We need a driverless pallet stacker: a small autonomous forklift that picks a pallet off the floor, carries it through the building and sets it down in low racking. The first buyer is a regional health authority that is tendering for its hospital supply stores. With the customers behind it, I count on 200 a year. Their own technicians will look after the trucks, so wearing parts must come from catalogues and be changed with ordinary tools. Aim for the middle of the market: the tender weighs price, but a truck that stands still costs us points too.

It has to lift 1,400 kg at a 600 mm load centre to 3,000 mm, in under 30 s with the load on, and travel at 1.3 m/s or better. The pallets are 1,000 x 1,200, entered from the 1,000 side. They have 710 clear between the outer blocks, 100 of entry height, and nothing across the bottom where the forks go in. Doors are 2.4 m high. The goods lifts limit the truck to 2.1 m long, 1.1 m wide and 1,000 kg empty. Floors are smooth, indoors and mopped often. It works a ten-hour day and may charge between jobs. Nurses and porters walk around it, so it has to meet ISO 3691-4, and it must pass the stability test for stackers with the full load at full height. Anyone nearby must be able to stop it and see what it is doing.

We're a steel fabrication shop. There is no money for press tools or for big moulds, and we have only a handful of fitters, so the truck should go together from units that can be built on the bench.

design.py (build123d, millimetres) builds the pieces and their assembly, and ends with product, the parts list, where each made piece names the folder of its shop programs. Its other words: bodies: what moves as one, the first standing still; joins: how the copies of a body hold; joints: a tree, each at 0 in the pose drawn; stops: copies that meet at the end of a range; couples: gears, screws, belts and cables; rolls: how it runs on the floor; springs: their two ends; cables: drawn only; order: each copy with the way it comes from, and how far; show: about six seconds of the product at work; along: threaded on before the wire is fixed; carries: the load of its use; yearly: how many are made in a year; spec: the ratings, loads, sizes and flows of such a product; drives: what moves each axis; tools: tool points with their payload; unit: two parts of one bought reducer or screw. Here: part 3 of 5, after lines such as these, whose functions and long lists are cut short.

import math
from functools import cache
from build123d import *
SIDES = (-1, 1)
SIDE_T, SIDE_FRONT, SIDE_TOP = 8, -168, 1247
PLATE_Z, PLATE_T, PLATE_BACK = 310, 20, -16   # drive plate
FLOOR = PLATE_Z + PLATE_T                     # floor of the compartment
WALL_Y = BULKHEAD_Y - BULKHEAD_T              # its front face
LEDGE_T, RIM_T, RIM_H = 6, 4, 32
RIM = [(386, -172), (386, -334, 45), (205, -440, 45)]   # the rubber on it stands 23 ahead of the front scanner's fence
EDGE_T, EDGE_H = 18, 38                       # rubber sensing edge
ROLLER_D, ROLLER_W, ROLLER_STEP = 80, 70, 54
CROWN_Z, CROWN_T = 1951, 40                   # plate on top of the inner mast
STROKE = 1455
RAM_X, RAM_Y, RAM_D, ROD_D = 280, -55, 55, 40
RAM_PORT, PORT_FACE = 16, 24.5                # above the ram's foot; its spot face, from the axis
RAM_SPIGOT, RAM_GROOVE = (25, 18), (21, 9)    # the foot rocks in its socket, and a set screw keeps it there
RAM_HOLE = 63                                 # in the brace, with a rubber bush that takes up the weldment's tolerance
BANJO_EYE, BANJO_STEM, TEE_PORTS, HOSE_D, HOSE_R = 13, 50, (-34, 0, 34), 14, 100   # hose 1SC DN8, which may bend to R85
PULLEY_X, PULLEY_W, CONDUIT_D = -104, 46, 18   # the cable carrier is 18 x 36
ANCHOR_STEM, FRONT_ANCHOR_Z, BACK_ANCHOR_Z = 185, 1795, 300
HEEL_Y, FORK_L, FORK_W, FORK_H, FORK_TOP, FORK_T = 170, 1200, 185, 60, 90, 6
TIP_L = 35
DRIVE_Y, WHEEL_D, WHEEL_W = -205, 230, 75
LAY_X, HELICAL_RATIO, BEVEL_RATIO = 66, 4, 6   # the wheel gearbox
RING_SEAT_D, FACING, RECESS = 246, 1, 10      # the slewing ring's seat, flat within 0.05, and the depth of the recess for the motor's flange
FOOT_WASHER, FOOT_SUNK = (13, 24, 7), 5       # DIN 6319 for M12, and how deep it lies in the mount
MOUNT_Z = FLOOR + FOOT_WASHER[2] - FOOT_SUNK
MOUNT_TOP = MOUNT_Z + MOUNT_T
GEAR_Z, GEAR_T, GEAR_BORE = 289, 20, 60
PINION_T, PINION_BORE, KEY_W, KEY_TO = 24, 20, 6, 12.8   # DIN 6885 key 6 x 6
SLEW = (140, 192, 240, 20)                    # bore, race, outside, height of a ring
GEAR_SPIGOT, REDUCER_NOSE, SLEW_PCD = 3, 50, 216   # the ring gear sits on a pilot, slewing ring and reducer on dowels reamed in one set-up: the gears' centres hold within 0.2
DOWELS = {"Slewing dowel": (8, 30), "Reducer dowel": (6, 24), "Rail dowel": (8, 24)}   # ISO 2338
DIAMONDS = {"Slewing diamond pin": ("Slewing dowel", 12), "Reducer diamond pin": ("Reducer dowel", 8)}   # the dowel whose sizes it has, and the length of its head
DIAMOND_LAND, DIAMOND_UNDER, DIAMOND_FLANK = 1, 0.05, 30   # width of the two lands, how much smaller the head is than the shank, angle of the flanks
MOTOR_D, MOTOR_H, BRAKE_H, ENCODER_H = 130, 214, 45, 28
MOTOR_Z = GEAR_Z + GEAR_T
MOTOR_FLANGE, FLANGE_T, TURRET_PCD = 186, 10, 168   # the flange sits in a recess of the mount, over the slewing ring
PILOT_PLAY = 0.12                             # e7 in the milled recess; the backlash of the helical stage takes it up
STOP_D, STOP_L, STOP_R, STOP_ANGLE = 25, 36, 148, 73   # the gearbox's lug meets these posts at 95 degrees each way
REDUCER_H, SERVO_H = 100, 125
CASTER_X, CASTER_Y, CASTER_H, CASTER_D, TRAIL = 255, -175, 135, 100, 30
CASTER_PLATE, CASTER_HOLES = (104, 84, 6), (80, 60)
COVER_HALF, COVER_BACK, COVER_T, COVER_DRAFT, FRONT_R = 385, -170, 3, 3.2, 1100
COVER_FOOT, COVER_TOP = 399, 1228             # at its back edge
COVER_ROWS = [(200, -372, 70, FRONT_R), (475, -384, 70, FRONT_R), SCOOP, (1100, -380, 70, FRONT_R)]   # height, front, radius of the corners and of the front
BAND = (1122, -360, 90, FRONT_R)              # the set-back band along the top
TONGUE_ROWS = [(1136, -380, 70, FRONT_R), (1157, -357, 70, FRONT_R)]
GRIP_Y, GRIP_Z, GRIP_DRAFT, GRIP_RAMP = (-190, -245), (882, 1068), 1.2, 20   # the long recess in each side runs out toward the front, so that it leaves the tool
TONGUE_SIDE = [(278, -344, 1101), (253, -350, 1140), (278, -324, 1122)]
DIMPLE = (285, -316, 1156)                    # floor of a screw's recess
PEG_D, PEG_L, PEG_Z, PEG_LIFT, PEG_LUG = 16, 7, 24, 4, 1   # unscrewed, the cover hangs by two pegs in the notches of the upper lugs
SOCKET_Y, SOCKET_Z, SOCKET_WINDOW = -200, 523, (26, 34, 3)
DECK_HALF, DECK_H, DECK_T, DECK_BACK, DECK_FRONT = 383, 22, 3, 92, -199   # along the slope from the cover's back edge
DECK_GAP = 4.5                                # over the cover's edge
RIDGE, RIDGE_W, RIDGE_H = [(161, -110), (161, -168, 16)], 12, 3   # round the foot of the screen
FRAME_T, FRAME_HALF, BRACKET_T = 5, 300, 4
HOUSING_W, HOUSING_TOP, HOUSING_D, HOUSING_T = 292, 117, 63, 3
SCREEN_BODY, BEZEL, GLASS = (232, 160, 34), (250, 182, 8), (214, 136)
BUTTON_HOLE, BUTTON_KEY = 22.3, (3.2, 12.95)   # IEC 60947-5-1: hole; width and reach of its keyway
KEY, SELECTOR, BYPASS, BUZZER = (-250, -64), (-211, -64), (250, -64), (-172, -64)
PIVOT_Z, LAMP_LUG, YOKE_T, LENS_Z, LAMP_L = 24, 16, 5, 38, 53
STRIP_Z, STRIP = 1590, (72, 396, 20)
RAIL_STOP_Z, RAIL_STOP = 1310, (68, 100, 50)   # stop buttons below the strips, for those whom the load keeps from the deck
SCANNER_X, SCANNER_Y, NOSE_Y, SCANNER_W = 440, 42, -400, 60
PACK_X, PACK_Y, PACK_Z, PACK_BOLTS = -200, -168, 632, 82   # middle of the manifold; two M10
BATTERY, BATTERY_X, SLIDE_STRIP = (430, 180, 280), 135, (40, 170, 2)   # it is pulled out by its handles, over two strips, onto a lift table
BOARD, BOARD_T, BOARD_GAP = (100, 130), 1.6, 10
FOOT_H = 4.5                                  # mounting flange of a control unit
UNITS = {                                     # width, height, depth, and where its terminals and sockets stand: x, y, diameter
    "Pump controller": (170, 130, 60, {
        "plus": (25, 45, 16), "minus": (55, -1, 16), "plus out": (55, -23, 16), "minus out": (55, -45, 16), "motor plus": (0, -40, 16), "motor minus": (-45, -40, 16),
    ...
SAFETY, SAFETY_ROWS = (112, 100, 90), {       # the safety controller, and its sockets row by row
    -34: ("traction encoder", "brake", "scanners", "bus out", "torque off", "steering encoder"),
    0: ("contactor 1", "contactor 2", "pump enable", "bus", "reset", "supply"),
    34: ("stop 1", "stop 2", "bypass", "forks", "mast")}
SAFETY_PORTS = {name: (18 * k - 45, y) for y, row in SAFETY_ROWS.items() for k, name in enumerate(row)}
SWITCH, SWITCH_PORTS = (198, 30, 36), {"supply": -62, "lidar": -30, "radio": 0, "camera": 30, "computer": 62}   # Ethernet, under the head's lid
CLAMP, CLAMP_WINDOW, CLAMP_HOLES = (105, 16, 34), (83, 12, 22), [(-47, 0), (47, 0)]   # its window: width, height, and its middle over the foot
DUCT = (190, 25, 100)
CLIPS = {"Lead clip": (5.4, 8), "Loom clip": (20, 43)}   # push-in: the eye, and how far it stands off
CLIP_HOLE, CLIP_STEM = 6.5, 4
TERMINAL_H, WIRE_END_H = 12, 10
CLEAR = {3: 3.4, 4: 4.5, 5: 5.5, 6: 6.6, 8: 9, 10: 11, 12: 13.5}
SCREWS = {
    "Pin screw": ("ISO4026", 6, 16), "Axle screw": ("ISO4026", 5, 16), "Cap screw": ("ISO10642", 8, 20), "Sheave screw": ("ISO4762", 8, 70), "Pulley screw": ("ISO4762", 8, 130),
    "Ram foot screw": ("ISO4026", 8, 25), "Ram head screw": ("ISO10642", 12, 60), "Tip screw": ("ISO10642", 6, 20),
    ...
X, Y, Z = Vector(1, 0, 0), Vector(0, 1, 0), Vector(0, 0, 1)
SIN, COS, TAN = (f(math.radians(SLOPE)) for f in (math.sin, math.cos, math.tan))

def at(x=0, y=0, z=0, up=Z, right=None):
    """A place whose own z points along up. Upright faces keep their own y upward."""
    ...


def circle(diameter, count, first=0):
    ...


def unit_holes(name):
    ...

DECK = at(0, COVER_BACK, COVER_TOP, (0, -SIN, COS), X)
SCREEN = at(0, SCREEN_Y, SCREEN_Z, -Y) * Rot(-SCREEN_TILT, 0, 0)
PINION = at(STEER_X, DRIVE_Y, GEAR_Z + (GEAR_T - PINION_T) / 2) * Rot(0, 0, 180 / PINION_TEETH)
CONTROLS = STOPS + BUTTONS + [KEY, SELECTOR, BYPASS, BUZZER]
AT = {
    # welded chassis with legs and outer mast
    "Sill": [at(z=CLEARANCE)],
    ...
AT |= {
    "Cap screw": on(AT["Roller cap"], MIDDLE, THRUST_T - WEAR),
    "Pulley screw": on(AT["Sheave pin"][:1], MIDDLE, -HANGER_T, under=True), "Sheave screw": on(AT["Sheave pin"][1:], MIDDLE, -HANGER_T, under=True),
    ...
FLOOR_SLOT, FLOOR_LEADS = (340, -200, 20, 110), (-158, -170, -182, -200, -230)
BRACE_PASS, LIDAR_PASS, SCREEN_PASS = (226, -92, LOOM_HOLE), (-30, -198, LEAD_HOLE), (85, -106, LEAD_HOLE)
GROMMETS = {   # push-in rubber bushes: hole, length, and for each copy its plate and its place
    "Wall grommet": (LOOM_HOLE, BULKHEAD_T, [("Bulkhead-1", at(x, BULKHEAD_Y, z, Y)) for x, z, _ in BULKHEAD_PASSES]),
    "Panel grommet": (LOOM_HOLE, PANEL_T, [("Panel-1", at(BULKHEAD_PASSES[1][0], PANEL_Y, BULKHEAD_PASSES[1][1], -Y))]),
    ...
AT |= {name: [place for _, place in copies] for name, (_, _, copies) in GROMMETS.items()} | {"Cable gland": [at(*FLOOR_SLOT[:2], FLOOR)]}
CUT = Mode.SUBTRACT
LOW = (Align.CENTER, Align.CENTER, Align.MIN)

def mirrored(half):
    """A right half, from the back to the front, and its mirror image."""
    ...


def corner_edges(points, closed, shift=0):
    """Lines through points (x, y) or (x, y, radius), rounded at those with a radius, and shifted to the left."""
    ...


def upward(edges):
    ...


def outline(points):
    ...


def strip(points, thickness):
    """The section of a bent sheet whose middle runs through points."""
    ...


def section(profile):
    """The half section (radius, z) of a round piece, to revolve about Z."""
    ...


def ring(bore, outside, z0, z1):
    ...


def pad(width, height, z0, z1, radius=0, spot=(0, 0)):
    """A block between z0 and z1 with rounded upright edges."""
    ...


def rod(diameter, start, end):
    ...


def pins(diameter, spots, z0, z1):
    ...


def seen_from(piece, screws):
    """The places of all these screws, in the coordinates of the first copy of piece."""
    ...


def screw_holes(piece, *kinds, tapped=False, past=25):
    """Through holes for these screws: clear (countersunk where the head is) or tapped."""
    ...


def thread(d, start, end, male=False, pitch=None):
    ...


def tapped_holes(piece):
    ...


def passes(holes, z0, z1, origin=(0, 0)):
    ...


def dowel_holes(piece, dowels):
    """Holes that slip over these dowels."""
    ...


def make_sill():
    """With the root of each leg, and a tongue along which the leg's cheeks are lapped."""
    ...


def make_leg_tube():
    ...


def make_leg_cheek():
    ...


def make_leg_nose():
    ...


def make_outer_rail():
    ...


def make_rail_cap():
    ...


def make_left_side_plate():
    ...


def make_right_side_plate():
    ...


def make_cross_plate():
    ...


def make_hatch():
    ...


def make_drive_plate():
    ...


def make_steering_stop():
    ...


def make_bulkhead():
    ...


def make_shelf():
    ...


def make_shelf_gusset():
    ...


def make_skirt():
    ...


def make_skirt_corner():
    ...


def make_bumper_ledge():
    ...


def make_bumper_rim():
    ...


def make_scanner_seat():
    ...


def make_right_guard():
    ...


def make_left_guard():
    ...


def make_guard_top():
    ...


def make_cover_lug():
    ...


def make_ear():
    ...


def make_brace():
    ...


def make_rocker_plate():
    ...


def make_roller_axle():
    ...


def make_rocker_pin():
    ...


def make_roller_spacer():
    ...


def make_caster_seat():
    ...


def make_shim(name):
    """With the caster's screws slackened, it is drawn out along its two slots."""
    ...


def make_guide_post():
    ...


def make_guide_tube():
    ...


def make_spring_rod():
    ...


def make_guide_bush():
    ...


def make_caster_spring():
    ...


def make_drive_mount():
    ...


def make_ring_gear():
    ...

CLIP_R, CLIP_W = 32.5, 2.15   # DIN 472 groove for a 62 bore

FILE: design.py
# ---------------------------------------------------------------- cover and console
def plan(front, corner, inset, back, half=COVER_HALF, draft=COVER_DRAFT, bow=FRONT_R):
    """The body seen from above: two drafted sides, two round corners and the wide arc of the front."""
    lean = math.radians(draft)
    out, along, centre = Vector(math.cos(lean), -math.sin(lean)), Vector(-math.sin(lean), -math.cos(lean)), Vector(0, front + bow)
    start = Vector(half, COVER_BACK) - out * corner - centre
    hub = centre + start + along * (math.sqrt(start.dot(along) ** 2 - start.dot(start) + (bow - corner) ** 2) - start.dot(along))
    b, c = hub + out * (corner - inset), hub + (hub - centre).normalized() * (corner - inset)
    a = b + along * ((back - b.Y) / along.Y)
    m = hub + ((b + c) / 2 - hub).normalized() * (corner - inset)
    left = lambda p: Vector(-p.X, p.Y)
    return upward([Edge.make_line(a, b), Edge.make_three_point_arc(b, m, c), Edge.make_three_point_arc(c, (0, front + inset), left(c)),
                   Edge.make_three_point_arc(left(c), left(m), left(b)), Edge.make_line(left(b), left(a)), Edge.make_line(left(a), a)])


def ridges(shape):
    """The sharp outside edges of a shape."""
    beside, found = {}, []
    for face in shape.faces():
        for edge in face.edges():
            beside.setdefault(edge, []).append(face)
    for edge, faces in beside.items():
        a, b = (face.normal_at(edge @ 0.5) for face in (faces[0], faces[-1]))
        if a.get_angle(b) > 10 and not shape.is_inside(edge @ 0.5 + (a - b).normalized() / 2):
            found.append(edge)
    return found


def grip_recess(inset):
    """What the recess takes out of the right side; its lower edge falls as the cover's own edges do."""
    length, (low, high), wider = GRIP_Y[0] - GRIP_Y[1], GRIP_Z, inset * math.tan(math.radians(GRIP_RAMP / 2))
    run_out = COVER_HALF + (GRIP_Y[1] - COVER_BACK) * math.tan(math.radians(COVER_DRAFT))
    floor = at(run_out - inset, GRIP_Y[1], 0, (1, -math.tan(math.radians(GRIP_DRAFT)), 0))
    edge = [(length, low, 12), (length, high, 12), (-10, high), (-10, low - (length + 10) * TAN)]
    return Solid.extrude_taper(upward(corner_edges(edge, True, -wider)), Z * 4, GRIP_RAMP - 90).moved(floor)


@cache
def cover_body(inset, back):
    """All that lies behind the cover's face (inset 0) or its inside, standing on the truck."""
    drop = 0.42 * inset
    stack = lambda rows: Solid.make_loft([plan(front, corner, inset, back, bow=bow).moved(Pos(0, 0, z - drop)).outer_wire() for z, front, corner, bow in rows], ruled=True)
    side = Plane(TONGUE_SIDE[0], z_dir=(Vector(TONGUE_SIDE[1]) - TONGUE_SIDE[0]).cross(Vector(TONGUE_SIDE[2]) - TONGUE_SIDE[0]))
    side = side.offset(-inset) if side.z_dir.X > 0 else side.reverse().offset(-inset)
    with BuildPart() as tongue:   # the middle of the front runs up into the band
        add(stack([COVER_ROWS[-1], *TONGUE_ROWS]))
        split(bisect_by=side, keep=Keep.BOTTOM)
        split(bisect_by=Plane((-side.origin.X, side.origin.Y, side.origin.Z), z_dir=(-side.z_dir.X, side.z_dir.Y, side.z_dir.Z)), keep=Keep.BOTTOM)
    with BuildPart() as body:
        add(stack([*COVER_ROWS, BAND, (1340, *BAND[1:])]))
        add(tongue.part)
        for s in SIDES:
            r = 7.5 + 0.6 * inset
            add(Solid.make_cone(r, r + 18, 30, Plane((s * DIMPLE[0], DIMPLE[1] + inset, DIMPLE[2]), z_dir=-Y)) & pad(90, 40, BAND[0] + 8, 1200, spot=(s * (DIMPLE[0] + 26), -320)), mode=CUT)
        fillet([edge for edge in ridges(body.part) if 1000 < edge.center().Z < COVER_TOP and edge.center().Y < COVER_BACK - 1], 9 - inset)
        add([grip_recess(inset), grip_recess(inset).mirror(Plane.YZ)], mode=CUT)
    return body.part


@cache
def make_cover():
    own = AT["Cover"][0].inverse()
    window = pad(*SOCKET_WINDOW[:2], -10, 10, SOCKET_WINDOW[2]).moved(at(-COVER_HALF, SOCKET_Y, SOCKET_Z, -X))
    with BuildPart() as cover:
        add(cover_body(0, COVER_BACK).moved(own))
        add(cover_body(COVER_T, COVER_BACK + 5).moved(own), mode=CUT)
        split(bisect_by=Plane.XZ, keep=Keep.BOTTOM)
        split(bisect_by=Plane.XZ.offset((COVER_FOOT - COVER_TOP) * COS), keep=Keep.TOP)
        add(screw_holes("Cover", "Cover screw", "Side screw", past=0) + [window.moved(own)], mode=CUT)
    return cover.part


@cache
def make_cover_peg():
    with BuildPart() as peg:
        Cylinder(PEG_D / 2, PEG_L, align=LOW)
    return peg.part


@cache
def deck_body(inset, foot):
    """All that lies under the deck's face (inset 0) or its inside, down to z = foot."""
    lean = math.tan(math.radians(4))

    def rim(z):
        step = inset + (z - 1) * lean
        face = plan(COVER_BACK + DECK_FRONT, 92, step, COVER_BACK + DECK_BACK - step, DECK_HALF, 0).moved(Pos(0, -COVER_BACK, z))
        return face.fillet_2d(16 - step, face.vertices().group_by(Axis.Y)[-1])

    with BuildPart() as body:
        extrude(upward(rim(foot).edges()), DECK_H - inset - foot, dir=Z, taper=4)
        fillet(body.edges().group_by(Axis.Z)[-1], 10 - inset)
        narrower = inset * math.tan(math.radians(22.5))
        ridge = strip(mirrored([(RIDGE[0][0], RIDGE[0][1] - narrower), RIDGE[1]]), RIDGE_W - 2 * narrower)
        extrude(ridge.moved(Pos(0, 0, DECK_H - inset)), RIDGE_H, dir=Z, taper=45)
    return body.part


@cache
def make_deck():
    with BuildPart() as deck:
        add(deck_body(0, DECK_GAP))
        add(deck_body(DECK_T, 0), mode=CUT)
        with Locations(*CONTROLS):
            Hole(BUTTON_HOLE / 2)
        with Locations(KEY, SELECTOR, BYPASS):
            Box(BUTTON_KEY[1], BUTTON_KEY[0], DECK_H, align=(Align.MIN, Align.CENTER, Align.MIN), mode=CUT)
        add(passes([SCREEN_PASS], 0, DECK_H) + screw_holes("Deck", "Housing screw", "Deck screw"), mode=CUT)
    return deck.part


@cache
def make_deck_frame():
    z = DECK_H - DECK_T - FRAME_T / 2
    back, front = ((y - COVER_BACK + z * SIN) / COS for y in (WALL_Y - FRAME_T / 2, DIMPLE[1] + COVER_T + FRAME_T / 2))
    plumb = lambda y, length: (y - length * SIN, z - length * COS)
    with BuildPart() as frame:
        extrude(Plane.YZ * strip([plumb(front, 60), (front, z, 1.5 * FRAME_T), (back, z, 1.5 * FRAME_T), plumb(back, 47)], FRAME_T), FRAME_HALF, both=True)
        add([pad(118, 200, -60, 30, 8, (s * 211, -135)) for s in SIDES], mode=CUT)   # room for the buttons
        add(passes([SCREEN_PASS], 0, DECK_H) + screw_holes("Deck frame", "Housing screw"), mode=CUT)
        add(screw_holes("Deck frame", "Deck screw", "Frame screw", "Cover screw", tapped=True, past=2), mode=CUT)
    return frame.part


@cache
def housing_body(inset):
    """All that lies behind the housing's face (inset 0) or its inside, with one degree of draft."""
    half, top = HOUSING_W / 2 - inset, HOUSING_TOP - inset
    with BuildPart() as body:
        extrude(outline([(-half, -170, 30 - inset), (half, -170, 30 - inset), (half, top, 30 - inset), (-half, top, 30 - inset)]).moved(Pos(0, 0, -HOUSING_D)), HOUSING_D - inset, dir=Z, taper=1)
        fillet(body.edges().group_by(Axis.Z)[-1], 10 - inset)
    return body.part


@cache
def make_screen_housing():
    """A shell open at its back and foot; the screen's flange clamps it against the bracket."""
    with BuildPart() as housing:
        add(housing_body(0))
        add([housing_body(HOUSING_T), pad(SCREEN_BODY[0] + 1, SCREEN_BODY[1] + 1, -HOUSING_T - 1, 1, 4)], mode=CUT)
        split(bisect_by=Plane(SCREEN.inverse() * DECK).offset(DECK_H + 0.2))
    return housing.part


@cache
def make_screen_bracket():
    """Carries the screen and closes the housing's back."""
    foot, z = Plane(SCREEN.inverse() * DECK).offset(DECK_H + BRACKET_T / 2), -HOUSING_D - BRACKET_T / 2
    knee = foot.origin + foot.y_dir * ((z - foot.origin.Z) / foot.y_dir.Z)
    toe, half = knee - foot.y_dir * 50, HOUSING_W / 2
    with BuildPart() as bracket:
        extrude(Plane.YZ * strip([(HOUSING_TOP, z), (knee.Y, z, 1.5 * BRACKET_T), (toe.Y, toe.Z)], BRACKET_T), half, both=True)
        blank = mirrored([(half - 8, toe.Y - 10), (half - 8, knee.Y + 5), (half, knee.Y + 5), (half, HOUSING_TOP, 30)])
        extrude(outline(blank), -HOUSING_D - BRACKET_T, dir=Z, mode=Mode.INTERSECT)
        add(rod(SCREEN_PASS[2], (*SCREEN_PASS[:2], DECK_H), (*SCREEN_PASS[:2], DECK_H + BRACKET_T)).moved(SCREEN.inverse() * DECK), mode=CUT)
        add(screw_holes("Screen bracket", "Screen screw") + screw_holes("Screen bracket", "Housing screw", tapped=True, past=1), mode=CUT)
    return bracket.part

# ---------------------------------------------------------------- standard parts
@cache
def make_screw(name):
    standard, d, length = SCREWS[name]
    r, key = d / 2, {3: 2.5, 4: 3, 5: 4, 6: 5, 8: 6, 10: 8, 12: 10}[d]
    cap = {3: 5.5, 4: 7, 5: 8.5, 6: 10, 8: 13, 10: 16, 12: 18}.get(d, 0) / 2
    dome = {4: 3.8, 5: 4.75, 6: 5.25}.get(d, 0)
    head = {"ISO4762": [(r, 0), (cap, 0), (cap, 0.9 * d), (cap - 0.1 * d, d), (0, d)],
            "ISO7380": [(r, 0), (dome, 0), (dome, 0.08 * d), (0.9 * dome, 0.22 * d), (0.45 * dome, 0.55 * d), (0, 0.55 * d)],
            "ISO10642": [(r, -0.62 * d), (1.12 * d, 0), (0, 0)]}.get(standard, [(r, 0), (0, 0)])
    with BuildPart() as screw:
        revolve(section([(0, -length), (r - 0.1 * d, -length), (r, 0.1 * d - length), *head]))
        if standard == "ISO4017":
            extrude(hexagon({8: 13, 10: 16}[d], 0), {8: 5.3, 10: 6.4}[d])
        else:
            extrude(hexagon(key if standard == "ISO4762" else 0.7 * key, head[-1][1]), -0.4 * d, mode=CUT)
    return screw.part


def hexagon(flats, z):
    return outline(circle(flats / math.cos(math.pi / 6), 6)).moved(Pos(0, 0, z))


@cache
def make_ring(bore, outside, height, z=0):
    with BuildPart() as washer:
        revolve(ring(bore, outside, z, z + height))
    return washer.part


@cache
def make_nut(d, flats, height):
    with BuildPart() as nut:
        extrude(hexagon(flats, 0), height)
        Hole(d / 2)
    return nut.part


@cache
def make_standoff():
    with BuildPart() as standoff:
        extrude(hexagon(5.5, 0), BOARD_GAP)
        add(rod(3, (0, 0, 0), (0, 0, -5)))
        add(tapped_holes("Standoff"), mode=CUT)
    return standoff.part


@cache
def make_grommet(name):
    hole, length, _ = GROMMETS[name]
    r = hole / 2 + 0.3
    with BuildPart() as grommet:
        revolve(section([(r - 2, -length), (r - 0.6, -length), (r, 0.6 - length), (r, 0), (r + 2.5, 0), (r + 2.5, 2, 1), (r - 2, 2, 1)]))
    return grommet.part


@cache
def make_ram_bush():
    r, bore = RAM_HOLE / 2 + 0.3, RAM_D / 2 - 0.6
    with BuildPart() as bush:
        revolve(section([(bore, -20), (r - 0.8, -20), (r, -19), (r, 0), (r + 3, 0), (r + 3, 3, 1), (bore + 1, 3), (bore, 2)]))
    return bush.part


@cache
def make_clip(name):
    """A cable clip whose stem is pushed into a hole; the cable runs along x."""
    # the stem's fins bend to suit the hole
    eye, reach = CLIPS[name]
    with BuildPart() as clip:
        add([rod(CLIP_HOLE + 0.08, (0, 0, -CLIP_STEM), (0, 0, 0)), rod(10, (0, 0, 0), (0, 0, reach - eye / 2 + 0.5)), rod(eye + 4, (-5, 0, reach), (5, 0, reach))])
        add([rod(eye, (-5, 0, reach), (5, 0, reach)), pad(10, eye / 2, reach, reach + eye)], mode=CUT)
    return clip.part


@cache
def make_loom_clamp():
    width, height, middle = CLAMP_WINDOW
    with BuildPart() as clamp:
        add(pad(*CLAMP[:2], 0, CLAMP[2], 3))
        add([pad(width, CLAMP[1], middle - height / 2, middle + height / 2), pad(width, CLAMP[1], 3, middle - height / 2 - 3)], mode=CUT)
        with Locations(*CLAMP_HOLES):
            Hole(CLEAR[4] / 2)
    return clamp.part


@cache
def make_loom_duct():
    length, width, depth = DUCT
    with BuildPart() as duct:
        add(pad(length, width, 0, depth))
        add(pad(length, width - 4, 2, depth), mode=CUT)
        with GridLocations(20, 0, 9, 1):
            add(pad(6, width, 14, depth), mode=CUT)
        add(screw_holes("Loom duct", "Duct screw"), mode=CUT)
    return duct.part


@cache
def make_slide_strip():
    with BuildPart() as slide:
        Box(*SLIDE_STRIP, align=LOW)
    return slide.part


@cache
def make_cable_gland():
    x, y, width, length = FLOOR_SLOT
    with BuildPart() as gland:
        add([pad(width + 0.2, length + 0.2, -PLATE_T, 0, width / 2), pad(width + 6, length + 6, 0, 3, width / 2)])
        with Locations(*[(0, lead - y) for lead in FLOOR_LEADS]):
            Hole(2.75)
    return gland.part


@cache
def make_sheave_circlip():
    with BuildPart() as clip:
        revolve(ring(55, 2 * CLIP_R, 0, 2))
        Box(40, 10, 2, align=(Align.MIN, Align.CENTER, Align.MIN), mode=CUT)
    return clip.part


# ---------------------------------------------------------------- bought running gear and drives
@cache
def make_load_roller():
    z, r, seat = ROLLER_W / 2, ROLLER_D / 2, 23.494   # N7 for bearings 6204
    with BuildPart() as roller:
        revolve(section([(seat, -z), (r, -z, 3), (r, z, 3), (seat, z), (seat, z - 14), (20, z - 14), (20, 14 - z), (seat, 14 - z)]))
    return roller.part


@cache
def make_caster_plate():
    with BuildPart() as plate:
        add(pad(*CASTER_PLATE[:2], -CASTER_PLATE[2], 0, 10))
        revolve(section([(15, -6), (15, -11), (10, -11), (10, -16), (39, -16), (39, -6)]))
        add(screw_holes("Caster plate", "Caster screw"), mode=CUT)
    return plate.part


@cache
def make_caster_fork():
    axle = CASTER_D / 2 - CASTER_H
    with BuildPart() as fork:
        revolve(section([(0, -26), (39, -26), (39, -16.1), (9.9, -16.1), (9.9, -10.9), (14.9, -10.9), (14.9, -6.1), (0, -6.1)]))
        for x in (-26, 21):
            extrude(Plane.YZ.offset(x) * outline([(-28, -25), (TRAIL - 12, axle - 16, 10), (TRAIL + 18, axle - 16, 10), (28, -25)]), 5)
        add(rod(12, (-30, TRAIL, axle), (30, TRAIL, axle)))
    return fork.part


def tyre_section(bore, diameter, width, edge):
    return section([(bore / 2, -width / 2), (diameter / 2, -width / 2, edge), (diameter / 2, width / 2, edge), (bore / 2, width / 2)])


@cache
def make_caster_wheel():
    with BuildPart() as wheel:
        revolve(tyre_section(12.1, CASTER_D, 41.6, 6))
    return wheel.part


@cache
def make_wheel_hub():
    z = WHEEL_W / 2
    with BuildPart() as hub:
        revolve(section([(25.03, 5), (82, 5, 6), (82, -z), (95, -z), (95, z), (82, z), (82, 20, 6), (25.03, 20)]))
        add(screw_holes("Wheel hub", "Wheel screw"), mode=CUT)
    return hub.part


@cache
def make_wheel_tyre():
    with BuildPart() as tyre:
        revolve(tyre_section(190, WHEEL_D, WHEEL_W, 8))
    return tyre.part


LAY_END = WHEEL_D / 2 - GEAR_Z + 45   # at the bevel wheel's rim


@cache
def make_gearbox_case():
    axle = WHEEL_D / 2 - GEAR_Z
    with BuildPart() as case:
        revolve(section([(0, -10), (100, -10), (100, 0), (GEAR_BORE / 2 - 0.03, 0), (GEAR_BORE / 2 - 0.03, 3), (0, 3)]))
        add(pad(60, 36, -10, 0, 3, (25 - STOP_R, 0)))   # stop lug
        add(pad(160, 112, -30, -6, 54, (42, 0)))   # helical stage, over the wheel
        add(pad(64, 80, axle, -29, 26, (75, 0)))   # upright layshaft
        add([rod(130, (42, 0, axle), (108, 0, axle)), rod(90, (108, 0, axle), (114, 0, axle))])   # bevel stage and its cover
        add([rod(28, (0, 0, -26.2), (0, 0, 3)), rod(50.1, (40, 0, axle), (100.1, 0, axle)), rod(110.4, (76.9, 0, axle), (90.1, 0, axle))], mode=CUT)
        add([rod(d, (LAY_X, 0, z0), (LAY_X, 0, z1)) for d, z0, z1 in ((106, -26.1, -11.9), (20.1, LAY_END + 16, -20), (26, LAY_END - 0.1, LAY_END + 16))], mode=CUT)
        add(screw_holes("Gearbox case", "Gearbox screw"), mode=CUT)
    return case.part


def key(shaft, z0, z1, play=0):
    """A DIN 6885 key on +x of a shaft; with play, its way in the hub."""
    width, proud = (6, 2.5) if shaft > 17 else (5, 2)
    return pad(width + 6 * play, width + play, z0, z1, spot=(shaft / 2 + proud - width / 2, 0))


@cache
def make_gearbox_input():
    with BuildPart() as sleeve:
        revolve(section([(9.5, -26), (13, -26), (13, 3.5), (17, 3.5), (17, 16), (9.5, 16)]))
        add(key(19, 3.5, 16, 0.04), mode=CUT)
    return sleeve.part


@cache
def make_gearbox_layshaft():
    with BuildPart() as shaft:
        revolve(section([(0, LAY_END), (10, LAY_END), (10, -26), (52.7, -26), (52.7, -12), (0, -12)]))
    return shaft.part


@cache
def make_gearbox_output():
    with BuildPart() as shaft:
        revolve(section([(0, 5), (24, 5), (25, 6), (25, 20), (50, 20), (50, 38), (25, 38), (25, 77), (55, 77), (55, 90), (25, 90), (25, 100), (0, 100)]))
        add(tapped_holes("Gearbox output"), mode=CUT)
    return shaft.part


@cache
def make_slewing_inner_ring():
    bore, race, _, height = SLEW
    r = race / 2 - 0.05
    with BuildPart() as inner:
        revolve(section([(bore / 2, 0), (r, 0), (r, 7), (r + 5, 12), (r, 17), (r, height), (bore / 2, height)]))
        add(tapped_holes("Slewing inner ring"), mode=CUT)
    return inner.part


@cache
def make_slewing_outer_ring():
    _, race, outside, height = SLEW
    r = race / 2 + 0.05
    with BuildPart() as outer:
        revolve(section([(r, 0), (outside / 2, 0), (outside / 2, height), (r, height), (r, 13), (r + 5, 8), (r, 3)]))
        add(tapped_holes("Slewing outer ring") + dowel_holes("Slewing outer ring", "Slewing dowel"), mode=CUT)
    return outer.part


@cache
def make_dowel(name):
    d, length = DOWELS[name]
    with BuildPart() as dowel:
        Cylinder(d / 2, length, align=LOW)
        chamfer(dowel.edges().filter_by(GeomType.CIRCLE), d / 10)
    return dowel.part


@cache
def make_diamond_pin(name):
    """A round shank that is pressed in, and above it a head with four flanks, whose lands face along y."""
    mate, head = DIAMONDS[name]
    d, length = DOWELS[mate]
    r, neck, lead = (d - DIAMOND_UNDER) / 2, length - head, d / 10
    corner = math.sqrt(r ** 2 - DIAMOND_LAND ** 2 / 4)
    flank = lambda y: DIAMOND_LAND / 2 + (corner - y) * math.tan(math.radians(DIAMOND_FLANK))
    with BuildPart() as pin:
        revolve(section([(0, 0), (d / 2 - lead, 0), (d / 2, lead), (d / 2, neck), (r, neck), (r, length - lead), (r - lead, length), (0, length)]))
        with BuildSketch(Plane.XY.offset(neck)):
            add([outline([(s * flank(r), -r), (s * flank(0), 0), (s * flank(r), r), (s * d, r), (s * d, -r)]) for s in SIDES])
        extrude(amount=head, mode=CUT)
    return pin.part


MOTOR_GLANDS = [(66, y) for y in (14, 0, -14)]


@cache
def make_traction_stator():
    r, nose, rim, seat = MOTOR_D / 2, GEAR_BORE / 2 - 2, (MOTOR_FLANGE - PILOT_PLAY) / 2, MOUNT_Z + RECESS - FLANGE_T - MOTOR_Z   # the flange's rim is its pilot; all else stands 2 clear of what turns
    with BuildPart() as stator:
        revolve(section([(9.55, -1), (nose, -1), (nose, GEAR_SPIGOT + 2), (r, GEAR_SPIGOT + 2), (r, seat), (rim, seat), (rim, seat + FLANGE_T - 0.5), (rim - 0.5, seat + FLANGE_T),
                         (r - 3, seat + FLANGE_T), (r - 3, MOTOR_H - 44),
                         (r, MOTOR_H - 44), (r, MOTOR_H), (7.55, MOTOR_H), (7.55, MOTOR_H - 20), (40, MOTOR_H - 20), (40, 20), (9.55, 20)]))
        with PolarLocations(r - 2, 24):
            add(pad(4, 4, seat + FLANGE_T, MOTOR_H - 44))   # cooling ribs
        add([pad(22, 44, MOTOR_H - 42, MOTOR_H, 4, (64, 0)), *pins(12, MOTOR_GLANDS, MOTOR_H, MOTOR_H + 16)])   # terminal box
        add(tapped_holes("Traction stator"), mode=CUT)
    return stator.part


@cache
def make_traction_rotor():
    top = MOTOR_H + BRAKE_H + 20
    with BuildPart() as rotor:
        revolve(section([(0, -44), (9, -44), (9.5, -43.5), (9.5, 20.2), (39.5, 20.2), (39.5, MOTOR_H - 20.2), (7.5, MOTOR_H - 20.2), (7.5, top), (0, top)]))
        add([key(19, -16, -4), key(15, MOTOR_H + 1, MOTOR_H + 9)])
    return rotor.part


@cache
def make_brake_disc():
    with BuildPart() as disc:
        revolve(ring(15, 80, 1, 9))
        add(key(15, 1, 9, 0.04), mode=CUT)
    return disc.part


@cache
def make_brake_body():
    with BuildPart() as brake:
        revolve(section([(41, 0), (55, 0), (55, BRAKE_H, 2), (9, BRAKE_H), (9, 10), (41, 10)]))
        add(screw_holes("Brake body", "Brake screw") + tapped_holes("Brake body"), mode=CUT)
    return brake.part


@cache
def make_traction_encoder():
    with BuildPart() as encoder:
        revolve(section([(7.6, 0), (29, 0), (29, ENCODER_H, 3), (0, ENCODER_H), (0, 22), (7.6, 22)]))
        add([pad(12, 14, 0, 3, 3, (0, s * 33)) for s in SIDES])
        add(screw_holes("Traction encoder", "Encoder screw"), mode=CUT)
    return encoder.part


@cache
def make_reducer_case():
    with BuildPart() as case:
        add([pad(84, 84, 0, 10, 6), rod(80, (0, 0, 10), (0, 0, 76)), pad(62, 62, 76, REDUCER_H, 5), rod(REDUCER_NOSE, (0, 0, -36), (0, 0, 0))])
        add([rod(26.1, (0, 0, -36), (0, 0, 20)), rod(62, (0, 0, 19.9), (0, 0, 60.1)), rod(24.2, (0, 0, 60), (0, 0, REDUCER_H))], mode=CUT)
        add(screw_holes("Reducer case", "Reducer screw", past=-10) + tapped_holes("Reducer case") + dowel_holes("Reducer case", "Reducer dowel"), mode=CUT)
    return case.part


@cache
def make_reducer_output():
    carrier = MOUNT_TOP + 20 - PINION.position.Z
    with BuildPart() as shaft:
        revolve(section([(0, 0.5), (9.5, 0.5), (PINION_BORE / 2 - 0.02, 1), (PINION_BORE / 2 - 0.02, PINION_T), (13, PINION_T), (13, carrier), (30.5, carrier), (30.5, carrier + 40), (0, carrier + 40)]))
        add(pad(6, KEY_W - 0.04, 2, PINION_T - 2, spot=(KEY_TO - 3.3, 0)))
        add(tapped_holes("Reducer output"), mode=CUT)
    return shaft.part


@cache
def make_reducer_input():
    with BuildPart() as sun:
        revolve(section([(0, 60.5), (12, 60.5), (12, REDUCER_H - 4), (7, REDUCER_H - 4), (7, 70), (0, 70)]))
        add(key(14, 70, REDUCER_H, 0.04), mode=CUT)
    return sun.part


@cache
def make_steering_stator():
    with BuildPart() as servo:
        add([pad(60, 60, 0, 8, 4), rod(58, (0, 0, 8), (0, 0, SERVO_H - 24)), rod(52, (0, 0, SERVO_H - 24), (0, 0, SERVO_H))])   # the cap holds the absolute encoder
        add([rod(14, (24, 0, z), (40, 0, z)) for z in (60, SERVO_H - 12)] + [rod(12, (0, 22, SERVO_H - 12), (0, 40, SERVO_H - 12))])   # power, and the encoder's two channels
        add([rod(14.1, (0, 0, 0), (0, 0, 14)), rod(31, (0, 0, 13.8), (0, 0, 90.2))] + screw_holes("Steering stator", "Servo screw"), mode=CUT)
    return servo.part


@cache
def make_steering_rotor():
    with BuildPart() as rotor:
        revolve(section([(0, -28), (6.5, -28), (7, -27.5), (7, 14), (15, 14), (15, 90), (0, 90)]))
        add(key(14, -26, -6))
    return rotor.part


# ---------------------------------------------------------------- bought lift parts
RAM_BASE, RAM_COLLAR, RAM_GLAND = 28, 22, 60


@cache
def make_ram_barrel():
    r, stop, spigot = RAM_D / 2, RAM_BASE + RAM_COLLAR + STROKE, RAM_SPIGOT[0] / 2
    top, foot = stop + RAM_GLAND, [(0, -RAM_SPIGOT[1]), (spigot - 1, -RAM_SPIGOT[1]), (spigot, 1 - RAM_SPIGOT[1]), (spigot, 0), (18, 0), (r, 1.5)]
    with BuildPart() as barrel:
        revolve(section([*foot, (r, top - 50), (32, top - 50), (32, top), (ROD_D / 2 + 0.05, top), (ROD_D / 2 + 0.05, stop), (22.5, stop), (22.5, RAM_BASE), (0, RAM_BASE)]))
        revolve(ring(RAM_GROOVE[0], RAM_D, -(PLATE_T + RAM_GROOVE[1]) / 2, -(PLATE_T - RAM_GROOVE[1]) / 2), mode=CUT)
        add([rod(d, (x, 0, RAM_PORT), (r, 0, RAM_PORT)) for d, x in ((26, PORT_FACE), (16, PORT_FACE - 11), (6, 7))], mode=CUT)   # ISO 9974-1 port M16 x 1.5 with its spot face
        add(rod(6, (10, 0, RAM_PORT), (10, 0, RAM_BASE)), mode=CUT)
    return barrel.part


@cache
def make_ram_rod():
    top = CROWN_Z - FLOOR
    with BuildPart() as plunger:
        revolve(section([(0, RAM_BASE), (22.45, RAM_BASE), (22.45, RAM_BASE + RAM_COLLAR), (ROD_D / 2, RAM_BASE + RAM_COLLAR), (ROD_D / 2, top), (0, top)]))
        add(tapped_holes("Ram rod"), mode=CUT)
    return plunger.part


@cache
def make_banjo(reach):
    """A hollow screw M16 x 1.5, sealed on its face, through an eye whose hose stem may point any way."""
    with BuildPart() as banjo:
        add([rod(16, (0, 0, -9), (0, 0, 0)), rod(24, (0, 0, 0), (0, 0, reach + BANJO_EYE)), rod(18, (0, 0, reach), (0, BANJO_STEM, reach))])
        extrude(hexagon(22, reach + BANJO_EYE), 10)
    return banjo.part


@cache
def make_pressure_sensor():
    with BuildPart() as sensor:
        extrude(hexagon(22, 0), 10)
        add([rod(16, (0, 0, -9), (0, 0, 0)), rod(21, (0, 0, 10), (0, 0, 38)), rod(12, (0, 0, 38), (0, 0, 50))])
    return sensor.part


@cache
def make_chain_anchor():
    with BuildPart() as anchor:
        add([pad(22, 18, 0, 36, 2), rod(12, (0, 0, -ANCHOR_STEM), (0, 0, 0))])
        add([pad(4.2, 18, 14, 36, spot=(s * 4.5, 0)) for s in SIDES], mode=CUT)   # slots for the chain's leaves
        add(rod(5.9, (-11, 0, 27), (11, 0, 27)))
    return anchor.part


def pack_ports():
    """M16 x 1.5: the outlet in the manifold's back, and the pressure sensor's."""
    return [thread(16, p.position, (p * Pos(0, 0, -11)).position, False, 1.5) for name in ("Pack elbow", "Pressure sensor") for p in seen_from("Pack manifold", name)]


def tank_neck():
    return [pad(104, 104, -46, -19, 30), pad(110, 110, -24, -19, 33)]


@cache
def make_pack_manifold():
    back = WALL_Y - PACK_Y
    with BuildPart() as manifold:
        add(pad(130, back + 62, -19, 19, 3, (0, (back - 62) / 2)))
        add(rod(20, (-65, -20, 0), (-95, -20, 0)))   # relief valve
        add([rod(16, (25, -62, 0), (25, -72, 0)), pad(38, 42, -18, 18, 4, (25, -92))])   # lowering valve and its coil
        add(pad(118, 118, -28, -19, 37))   # clamp ring round the tank's neck
        add(tank_neck() + tapped_holes("Pack manifold") + [rod(port["d"], port["from"], port["to"]) for port in pack_ports()], mode=CUT)
    return manifold.part


@cache
def make_pack_tank():
    with BuildPart() as tank:
        add(pad(240, 135, -257, -45))
        fillet(tank.edges(), 14)
        add(tank_neck() + [rod(32, (-92, -36, -46), (-92, -36, -22))])   # with the filler cap
        add(pad(228, 123, -249, -53, 14), mode=CUT)
    return tank.part


@cache
def make_pack_motor():
    with BuildPart() as motor:
        add(pad(128, 124, 19, 27, 8))
        revolve(section([(0, 27), (61, 27), (61, 140), (62.5, 140), (62.5, 189, 8), (0, 189)]))
        add(screw_holes("Pack motor", "Pump motor screw"), mode=CUT)
        add([rod(14, (s * 22, -45, 160), (s * 22, -72, 160)) for s in SIDES])
    return motor.part


@cache
def make_tee_block():
    with BuildPart() as tee:
        add([pad(100, 44, 0, 40, 3), *pins(18, [(x, 0) for x in TEE_PORTS], 40, 64)])
        add(screw_holes("Tee block", "Tee screw"), mode=CUT)
    return tee.part


# ---------------------------------------------------------------- bought electrics and sensors
BATTERY_POLES = {"plus": (-8, 250), "minus": (-28, 232), "socket": (-65, 150)}   # plugs on its left face; that of the service socket has two poles


@cache
def make_battery():
    w, d, h = BATTERY
    with BuildPart() as battery:
        add([pad(w, d, 0, h - 20, 6), pad(w - 6, d - 6, h - 20, h, 6), pad(w - 40, 24, -SLIDE_STRIP[2], 4, 4, (0, -d / 2 - 9))])
        add([rod(18, (-w / 2, y, z), (-w / 2 - TERMINAL_H, y, z)) for y, z in BATTERY_POLES.values()])
        for s in SIDES:   # handles
            extrude(strip([(s * 90 - 55, -d / 2), (s * 90 - 55, -d / 2 - 36, 12), (s * 90 + 55, -d / 2 - 36, 12), (s * 90 + 55, -d / 2)], 8).moved(Pos(0, 0, 130)), 18)
        add([pad(34, 50, h, h + 36, 4, (330 - BATTERY_X, -20)), rod(12, (-100, -40, h), (-100, -40, h + TERMINAL_H))])   # charging plug, CAN socket
        add(screw_holes("Battery", "Battery screw"), mode=CUT)
    return battery.part


@cache
def make_unit(name):
    """A control unit: a flange with four holes, a case, and terminals on its face."""
    w, h, depth, terminals = UNITS[name]
    with BuildPart() as unit:
        add([pad(w, h, 0, FOOT_H, 4), pad(w - 24, h, FOOT_H, depth, 6)])
        chamfer(unit.edges().group_by(Axis.Z)[-1], 2)
        add([rod(d, (x, y, depth), (x, y, depth + TERMINAL_H)) for x, y, d in terminals.values()])
        with Locations(*unit_holes(name)):
            Hole(CLEAR[4] / 2)
    return unit.part


def hat_section():
    """IEC 60715 top-hat rail, 35 x 7.5."""
    return Plane.YZ * outline(mirrored([(12.5, 1), (12.5, 7.5), (17.5, 7.5), (17.5, 6.5), (13.5, 6.5), (13.5, 0)]))


@cache
def make_hat_rail():
    with BuildPart() as rail:
        extrude(hat_section(), 63, both=True)
        add(screw_holes("Hat rail", "Hat rail screw"), mode=CUT)
    return rail.part


@cache
def make_safety_controller():
    """It clips onto the top-hat rail."""
    width, height, depth = SAFETY
    with BuildPart() as module:
        add(pad(width, height, 4, depth, 2))
        add(pins(12, SAFETY_PORTS.values(), depth, depth + TERMINAL_H))
        add([pad(width, 35.2, 6.4, 7.5), pad(width, 33.8, 4, 6.4)], mode=CUT)
        add(pad(width, 2, 4, 30, spot=(0, -20.6)), mode=CUT)   # frees the spring latch
    return module.part


@cache
def make_network_switch():
    length, width, depth = SWITCH
    with BuildPart() as switch:
        add([pad(length, width, 0, 12, 4), pad(length - 36, width, 12, depth, 4), *pins(12, [(x, 0) for x in SWITCH_PORTS.values()], depth, depth + TERMINAL_H)])
        add(tapped_holes("Network switch"), mode=CUT)
    return switch.part


@cache
def make_mast_switch():
    with BuildPart() as switch:
        add([pad(30, 40, 0, 20, 3, (0, 20)), pad(30, 36, 6, 26, 3, (0, -15))])   # its face stands 5 from the mast tie
        add(screw_holes("Mast switch", "Mast switch screw"), mode=CUT)
    return switch.part


@cache
def make_fan():
    with BuildPart() as fan:
        add(pad(80, 80, 0, 25, 4))
        revolve(ring(32, 76, 0, 25), mode=CUT)
        with PolarLocations(26, 7):
            Box(26, 2, 22, rotation=(35, 0, 0), align=LOW)
        add(pad(90, 90, -20, 0), mode=CUT)
        add(screw_holes("Fan", "Fan screw"), mode=CUT)
    return fan.part


@cache
def make_charge_block():
    with BuildPart() as block:
        add([pad(140, 110, 0, 14, 8), rod(20, (45, 0, -SIDE_T), (45, 0, 0))])
        add([make_charge_plate().moved(Pos(0, s * 32)) for s in SIDES] + screw_holes("Charge block", "Charge screw"), mode=CUT)
        add([rod(11, (0, 0, 0), (0, 0, 10)).moved(p) for p in seen_from("Charge block", "Charge screw")], mode=CUT)
    return block.part


@cache
def make_charge_plate():
    with BuildPart() as plate:
        add([pad(124, 26, 9, 16, 4), pad(130, 32, 7, 9, 6)])   # its foot is moulded into the block
    return plate.part


@cache
def make_service_socket():
    with BuildPart() as socket:
        add([pad(86, 44, 0, 5, 4, (23, 0)), pad(36, 44, 5, 36, 4), pad(SOCKET_WINDOW[0] + 2, SOCKET_WINDOW[1] + 2, -6, 0, 3)])
        add([rod(7, (0, s * 8, -6), (0, s * 8, 14)) for s in SIDES] + screw_holes("Service socket", "Socket screw"), mode=CUT)
    return socket.part


@cache
def make_wire_encoder():
    with BuildPart() as encoder:
        add([pad(98, 56, 0, 5, 4), pad(70, 56, 5, 68, 6), rod(10, (0, 0, 68), (0, 0, 80))])
        add(screw_holes("Wire encoder", "Wire encoder screw"), mode=CUT)
    return encoder.part


@cache
def make_wire_end():
    with BuildPart() as end:
        extrude(hexagon(8, 0), WIRE_END_H)
        add(rod(5, (0, 0, 0), (0, 0, -7)))
    return end.part


@cache
def make_conduit_foot():
    with BuildPart() as foot:
        add([pad(PULLEY_W, 58, 0, 5, 4, (0, 15)), pad(PULLEY_W, 28, 5, 40, 4), pad(PULLEY_W - 4, 24, 40, 56, 4)])
        add(screw_holes("Conduit foot", "Conduit screw"), mode=CUT)
    return foot.part


@cache
def make_pallet_switch():
    with BuildPart() as switch:
        add([pad(80, 136, 0, 6, 5), pad(76, 108, 6, 12, 4, (0, -11))])
        add(screw_holes("Pallet switch", "Pallet switch screw"), mode=CUT)
    return switch.part


@cache
def make_fork_tip():
    with BuildPart() as tip:
        extrude(outline(mirrored([(FORK_W / 2, 0), (FORK_W / 2, 14, 10), (FORK_W / 2 - 12, TIP_L, 10)])).moved(Pos(0, 0, 2 - FORK_H)), FORK_H - 2)
        fillet(tip.edges().group_by(Axis.Z)[-1].filter_by(lambda e: e.center().Y > 1), 6)
        add(pad(140, 46, -44, -FORK_T, 4, (0, -22)))
        add([rod(18, (0, TIP_L - 4, -30), (0, TIP_L, -30))] + tapped_holes("Fork tip"), mode=CUT)
    return tip.part


@cache
def make_lidar_base():
    with BuildPart() as base:
        add([pad(84, 84, 0, 12, 12), rod(84, (0, 0, 12), (0, 0, 54)), rod(14, (LIDAR_PASS[0], 20, 32), (LIDAR_PASS[0], 48, 32))])   # with its plug
        add(tapped_holes("Lidar base"), mode=CUT)
    return base.part


@cache
def make_lidar_window():
    with BuildPart() as window:
        revolve(section([(0, 54), (39, 54), (39, 106, 4), (0, 106)]))
    return window.part


@cache
def make_camera():
    with BuildPart() as camera:
        add([pad(92, 40, -30, 0, 5), rod(12, (46, -5, -15), (54, -5, -15))])   # with its M12 socket
        add([rod(14, (x, -20, -15), (x, -18, -15)) for x in (-28, 0, 28)] + tapped_holes("Camera"), mode=CUT)
    return camera.part


ANTENNA_D, ANTENNA_PITCH = 6.35, 0.706   # SMA, 1/4-36


@cache
def make_radio():
    with BuildPart() as radio:
        add([pad(88, 96, 0, 4, 4), pad(88, 76, 4, 32, 4, (0, 8))])
        add([rod(10, (0, 0, -6), (0, 0, 6)).moved(p) for p in seen_from("Radio", "Antenna")])   # the antennas seat on these
        add(pad(72, 64, 4, 29, 3, (1, 10)), mode=CUT)
        add(screw_holes("Radio", "Radio screw") + [rod(ANTENNA_D, (0, 0, -14), (0, 0, 6)).moved(p) for p in seen_from("Radio", "Antenna")], mode=CUT)
    return radio.part


@cache
def make_antenna():
    with BuildPart() as antenna:
        revolve(section([(0, -8), (ANTENNA_D / 2, -8), (ANTENNA_D / 2, 6), (5, 6), (6, 92, 4), (0, 92)]))
    return antenna.part


@cache
def make_lamp_yoke():
    """Its screw draws the cheeks tight on the lamp's lug."""
    with BuildPart() as yoke:
        extrude(Plane.YZ * outline(mirrored([(11, PIVOT_Z + 11, 10), (11, 0)])), LAMP_LUG / 2 + YOKE_T, both=True)
        add(pad(LAMP_LUG, 30, 13, PIVOT_Z + 20), mode=CUT)
        add(tapped_holes("Lamp yoke") + [rod(CLEAR[5], (0, 0, PIVOT_Z), (LAMP_LUG, 0, PIVOT_Z))], mode=CUT)
    return yoke.part


@cache
def make_lamp_body():
    """Round its pivot; it shines along -y."""
    with BuildPart() as lamp:
        add(pad(48, LAMP_L - 8, LENS_Z - 24, LENS_Z + 24, spot=(0, LAMP_L / 2 + 4)))
        fillet(lamp.edges().filter_by(Axis.Y), 8)
        extrude(Plane.YZ * outline([(-9, -9, 8), (9, -9, 8), (30, 15), (9, 15), (-9, 7, 8)]), LAMP_LUG / 2, both=True)
        add(rod(CLEAR[5], (-LAMP_LUG, 0, 0), (LAMP_LUG, 0, 0)), mode=CUT)
    return lamp.part


@cache
def make_lamp_lens():
    with BuildPart() as lens:
        add(rod(42, (0, 8, LENS_Z), (0, 0, LENS_Z)))
        fillet(lens.edges().sort_by(Axis.Y)[0], 5)
    return lens.part


@cache
def make_light_strip():
    with BuildPart() as light:
        add(pad(*STRIP[:2], 0, STRIP[2], 22))
        fillet(light.edges().group_by(Axis.Z)[-1], 8)
        add(screw_holes("Light strip", "Strip screw") + [rod(10, (0, 0, 0), (0, 0, 20)).moved(p) for p in seen_from("Light strip", "Strip screw")], mode=CUT)
    return light.part


@cache
def make_scanner_base():
    with BuildPart() as base:
        add(pad(SCANNER_W, SCANNER_W, 0, 45, 7))
        add(tapped_holes("Scanner base"), mode=CUT)
    return base.part


@cache
def make_scanner_window():
    with BuildPart() as window:
        revolve(section([(0, 45), (21, 45), (26, 74), (26, 80, 2), (0, 80)]))
    return window.part


@cache
def make_sensing_edge():
    path = Wire(corner_edges(mirrored(RIM), False, RIM_T / 2))
    profile = [(0, 0), (EDGE_T, 0, 13), (EDGE_T, 21), (EDGE_T - 3, 23), (EDGE_T, 25), (EDGE_T, EDGE_H, 12), (0, EDGE_H)]
    with BuildPart() as edge:
        sweep(Plane((RIM[0][0] + RIM_T / 2, RIM[0][1], 0), x_dir=X, z_dir=-Y) * outline(profile), path)
    return edge.part


@cache
def make_touchscreen():
    with BuildPart() as screen:
        add([pad(*BEZEL[:2], 0, BEZEL[2], 8), pad(*SCREEN_BODY[:2], -SCREEN_BODY[2], 0, 4), pad(110, 100, -HOUSING_D, -SCREEN_BODY[2], 4), pad(24, 16, -54, -SCREEN_BODY[2], 2, (SCREEN_PASS[0], -20))])
        chamfer(screen.edges().group_by(Axis.Z)[-1], 2)
        extrude(outline(mirrored([(GLASS[0] / 2, GLASS[1] / 2, 2), (GLASS[0] / 2, -GLASS[1] / 2, 2)])).moved(Pos(0, 0, 2)), BEZEL[2] - 2, dir=Z, taper=-60, mode=CUT)   # the bezel slopes down to the glass
        add(tapped_holes("Touchscreen"), mode=CUT)
    return screen.part


CONTROL_HEADS = {   # what stands above the deck: (radius, height)
    "Stop button": [(15, 0), (15, 4), (10, 4), (10, 8), (20, 8), (20, 20, 6), (0, 22)],
    "Push button": [(15, 0), (15, 5, 1.5), (11.5, 5), (11.5, 4), (0, 4)],
    "Key switch": [(15, 0), (15, 7, 1.5), (9, 7), (9, 14), (0, 14)],
    "Selector": [(15, 0), (15, 6, 1.5), (11, 6), (11, 12), (0, 12)],
    "Bypass switch": [(15, 0), (15, 6, 1.5), (11, 6), (11, 12), (9, 12), (9, 22, 1.5), (0, 22)],   # its key stays with the service engineer
    "Buzzer": [(15, 0), (15, 6), (13, 6), (13, 26, 10), (0, 26)],
}
CONTROL_L = 45


@cache
def make_control(name):
    """A 22 mm panel device: its head, its threaded barrel and its contact block."""
    with BuildPart() as control:
        revolve(section([(0, -CONTROL_L), (10, -CONTROL_L), (10, -20), (11, -20), (11, 0), *CONTROL_HEADS[name]]))
        if name in ("Key switch", "Selector"):
            add(pad(2.5 if name == "Key switch" else 7, 22, 12, 36 if name == "Key switch" else 24, 1))
        if name == "Bypass switch":
            add(pad(2.5, 9, 8, 22), mode=CUT)   # keyhole
        if name in ("Key switch", "Selector", "Bypass switch"):
            add(pad(2.6, BUTTON_KEY[0] - 0.2, 0.5 - DECK_T, 0, spot=(11.4, 0)))   # keeps it from turning
    return control.part


@cache
def make_stop_collar():
    with BuildPart() as collar:
        revolve(section([(BUTTON_HOLE / 2, 0), (26, 0), (26, 2), (22, 3.5), (BUTTON_HOLE / 2, 3.5)]))
    return collar.part


@cache
def make_stop_shroud():
    with BuildPart() as shroud:
        revolve(section([(BUTTON_HOLE / 2, 0), (38, 0), (37, 9, 1), (34, 9, 1), (29, 1.5), (BUTTON_HOLE / 2, 1.5)]))
    return shroud.part


@cache
def make_rail_stop_box():
    width, height, depth = RAIL_STOP
    with BuildPart() as box:
        add([pad(width, height, 0, 5, 4), pad(width, width, 5, depth, 6)])
        add(screw_holes("Rail stop box", "Rail stop screw"), mode=CUT)
    return box.part


@cache
def make_rail_stop_button():
    with BuildPart() as button:
        revolve(section([(0, 0), *CONTROL_HEADS["Stop button"]]))
    return button.part


if __name__ == "__main__":
    assembly = Compound(children=[
        AT["Sill"][0] * make_sill(),  # Sill-1
        *[p * make_leg_tube() for p in AT["Leg tube"]],  # Leg tube
        *[p * make_leg_cheek() for p in AT["Leg cheek"]],  # Leg cheek
        *[p * make_leg_nose() for p in AT["Leg nose"]],  # Leg nose
        *[p * make_outer_rail() for p in AT["Outer rail"]],  # Outer rail
        *[p * make_rail_cap() for p in AT["Rail cap"]],  # Rail cap
        *[p * make_dowel("Rail dowel") for p in AT["Rail dowel"]],  # Rail dowel
        AT["Left side plate"][0] * make_left_side_plate(),  # Left side plate-1
        AT["Right side plate"][0] * make_right_side_plate(),  # Right side plate-1
        AT["Cross plate"][0] * make_cross_plate(),  # Cross plate-1
        AT["Hatch"][0] * make_hatch(),  # Hatch-1
        AT["Drive plate"][0] * make_drive_plate(),  # Drive plate-1
        *[p * make_steering_stop() for p in AT["Steering stop"]],  # Steering stop
        *[p * make_guide_tube() for p in AT["Guide tube"]],  # Guide tube
        AT["Bulkhead"][0] * make_bulkhead(),  # Bulkhead-1
        AT["Shelf"][0] * make_shelf(),  # Shelf-1
        AT["Shelf gusset"][0] * make_shelf_gusset(),  # Shelf gusset-1
        AT["Skirt"][0] * make_skirt(),  # Skirt-1
        *[p * make_skirt_corner() for p in AT["Skirt corner"]],  # Skirt corner
        AT["Bumper ledge"][0] * make_bumper_ledge(),  # Bumper ledge-1
        AT["Bumper rim"][0] * make_bumper_rim(),  # Bumper rim-1
        *[p * make_scanner_seat() for p in AT["Scanner seat"]],  # Scanner seat
        AT["Left guard"][0] * make_left_guard(),  # Left guard-1
        AT["Right guard"][0] * make_right_guard(),  # Right guard-1
        *[p * make_guard_top() for p in AT["Guard top"]],  # Guard top
        *[p * make_cover_lug() for p in AT["Cover lug"]],  # Cover lug
        *[p * make_ear() for p in AT["Ear"]],  # Ear
        AT["Brace"][0] * make_brace(),  # Brace-1

        *[p * make_rocker_plate() for p in AT["Rocker plate"]],  # Rocker plate
        *[p * make_roller_axle() for p in AT["Roller axle"]],  # Roller axle
        *[p * make_roller_spacer() for p in AT["Roller spacer"]],  # Roller spacer
        *[p * make_load_roller() for p in AT["Load roller"]],  # Load roller
        *[p * make_ring(20, 28.6, 14) for p in AT["Roller bearing inner"]],  # Roller bearing inner
        *[p * make_ring(28.8, 47, 14) for p in AT["Roller bearing outer"]],  # Roller bearing outer
        *[p * make_rocker_pin() for p in AT["Rocker pin"]],  # Rocker pin
        *[p * make_screw("Pin screw") for p in AT["Pin screw"]],  # Pin screw
        *[p * make_screw("Axle screw") for p in AT["Axle screw"]],  # Axle screw
        *[p * make_caster_plate() for p in AT["Caster plate"]],  # Caster plate
        *[p * make_caster_fork() for p in AT["Caster fork"]],  # Caster fork
        *[p * make_caster_wheel() for p in AT["Caster wheel"]],  # Caster wheel
        *[p * make_shim("Caster shim") for p in AT["Caster shim"]],  # Caster shim
        *[p * make_shim("Fine shim") for p in AT["Fine shim"]],  # Fine shim
        *[p * make_caster_seat() for p in AT["Caster seat"]],  # Caster seat
        *[p * make_screw("Caster screw") for p in AT["Caster screw"]],  # Caster screw
        *[p * make_guide_post() for p in AT["Guide post"]],  # Guide post
        *[p * make_spring_rod() for p in AT["Spring rod"]],  # Spring rod
        *[p * make_caster_spring() for p in AT["Caster spring"]],  # Caster spring
        *[p * make_screw("Post screw") for p in AT["Post screw"]],  # Post screw
        *[p * make_guide_bush() for p in AT["Guide bush"]],  # Guide bush
        *[p * make_ring(10.5, 30, 2.5) for p in AT["Stop washer"]],  # Stop washer
        *[p * make_screw("Stop screw") for p in AT["Stop screw"]],  # Stop screw
        AT["Drive mount"][0] * make_drive_mount(),  # Drive mount-1
        *[p * make_ring(*FOOT_WASHER) for p in AT["Mount washer"]],  # Mount washer
        AT["Ring gear"][0] * make_ring_gear(),  # Ring gear-1
        AT["Slewing inner ring"][0] * make_slewing_inner_ring(),  # Slewing inner ring-1
        AT["Slewing outer ring"][0] * make_slewing_outer_ring(),  # Slewing outer ring-1
        *[p * make_screw("Slewing screw") for p in AT["Slewing screw"]],  # Slewing screw
        *[p * make_dowel("Slewing dowel") for p in AT["Slewing dowel"]],  # Slewing dowel
        AT["Slewing diamond pin"][0] * make_diamond_pin("Slewing diamond pin"),  # Slewing diamond pin-1
        AT["Traction stator"][0] * make_traction_stator(),  # Traction stator-1
        AT["Traction rotor"][0] * make_traction_rotor(),  # Traction rotor-1
        *[p * make_screw("Mount screw") for p in AT["Mount screw"]],  # Mount screw
        *[p * make_screw("Motor screw") for p in AT["Motor screw"]],  # Motor screw
        AT["Brake body"][0] * make_brake_body(),  # Brake body-1
        AT["Brake disc"][0] * make_brake_disc(),  # Brake disc-1
        *[p * make_screw("Brake screw") for p in AT["Brake screw"]],  # Brake screw
        AT["Traction encoder"][0] * make_traction_encoder(),  # Traction encoder-1
        *[p * make_screw("Encoder screw") for p in AT["Encoder screw"]],  # Encoder screw
        AT["Gearbox case"][0] * make_gearbox_case(),  # Gearbox case-1
        AT["Gearbox input"][0] * make_gearbox_input(),  # Gearbox input-1
        AT["Gearbox layshaft"][0] * make_gearbox_layshaft(),  # Gearbox layshaft-1
        AT["Gearbox output"][0] * make_gearbox_output(),  # Gearbox output-1
        *[p * make_screw("Gearbox screw") for p in AT["Gearbox screw"]],  # Gearbox screw
        AT["Wheel hub"][0] * make_wheel_hub(),  # Wheel hub-1
        AT["Wheel tyre"][0] * make_wheel_tyre(),  # Wheel tyre-1
        *[p * make_screw("Wheel screw") for p in AT["Wheel screw"]],  # Wheel screw
        AT["Reducer case"][0] * make_reducer_case(),  # Reducer case-1
        AT["Reducer input"][0] * make_reducer_input(),  # Reducer input-1
        AT["Reducer output"][0] * make_reducer_output(),  # Reducer output-1
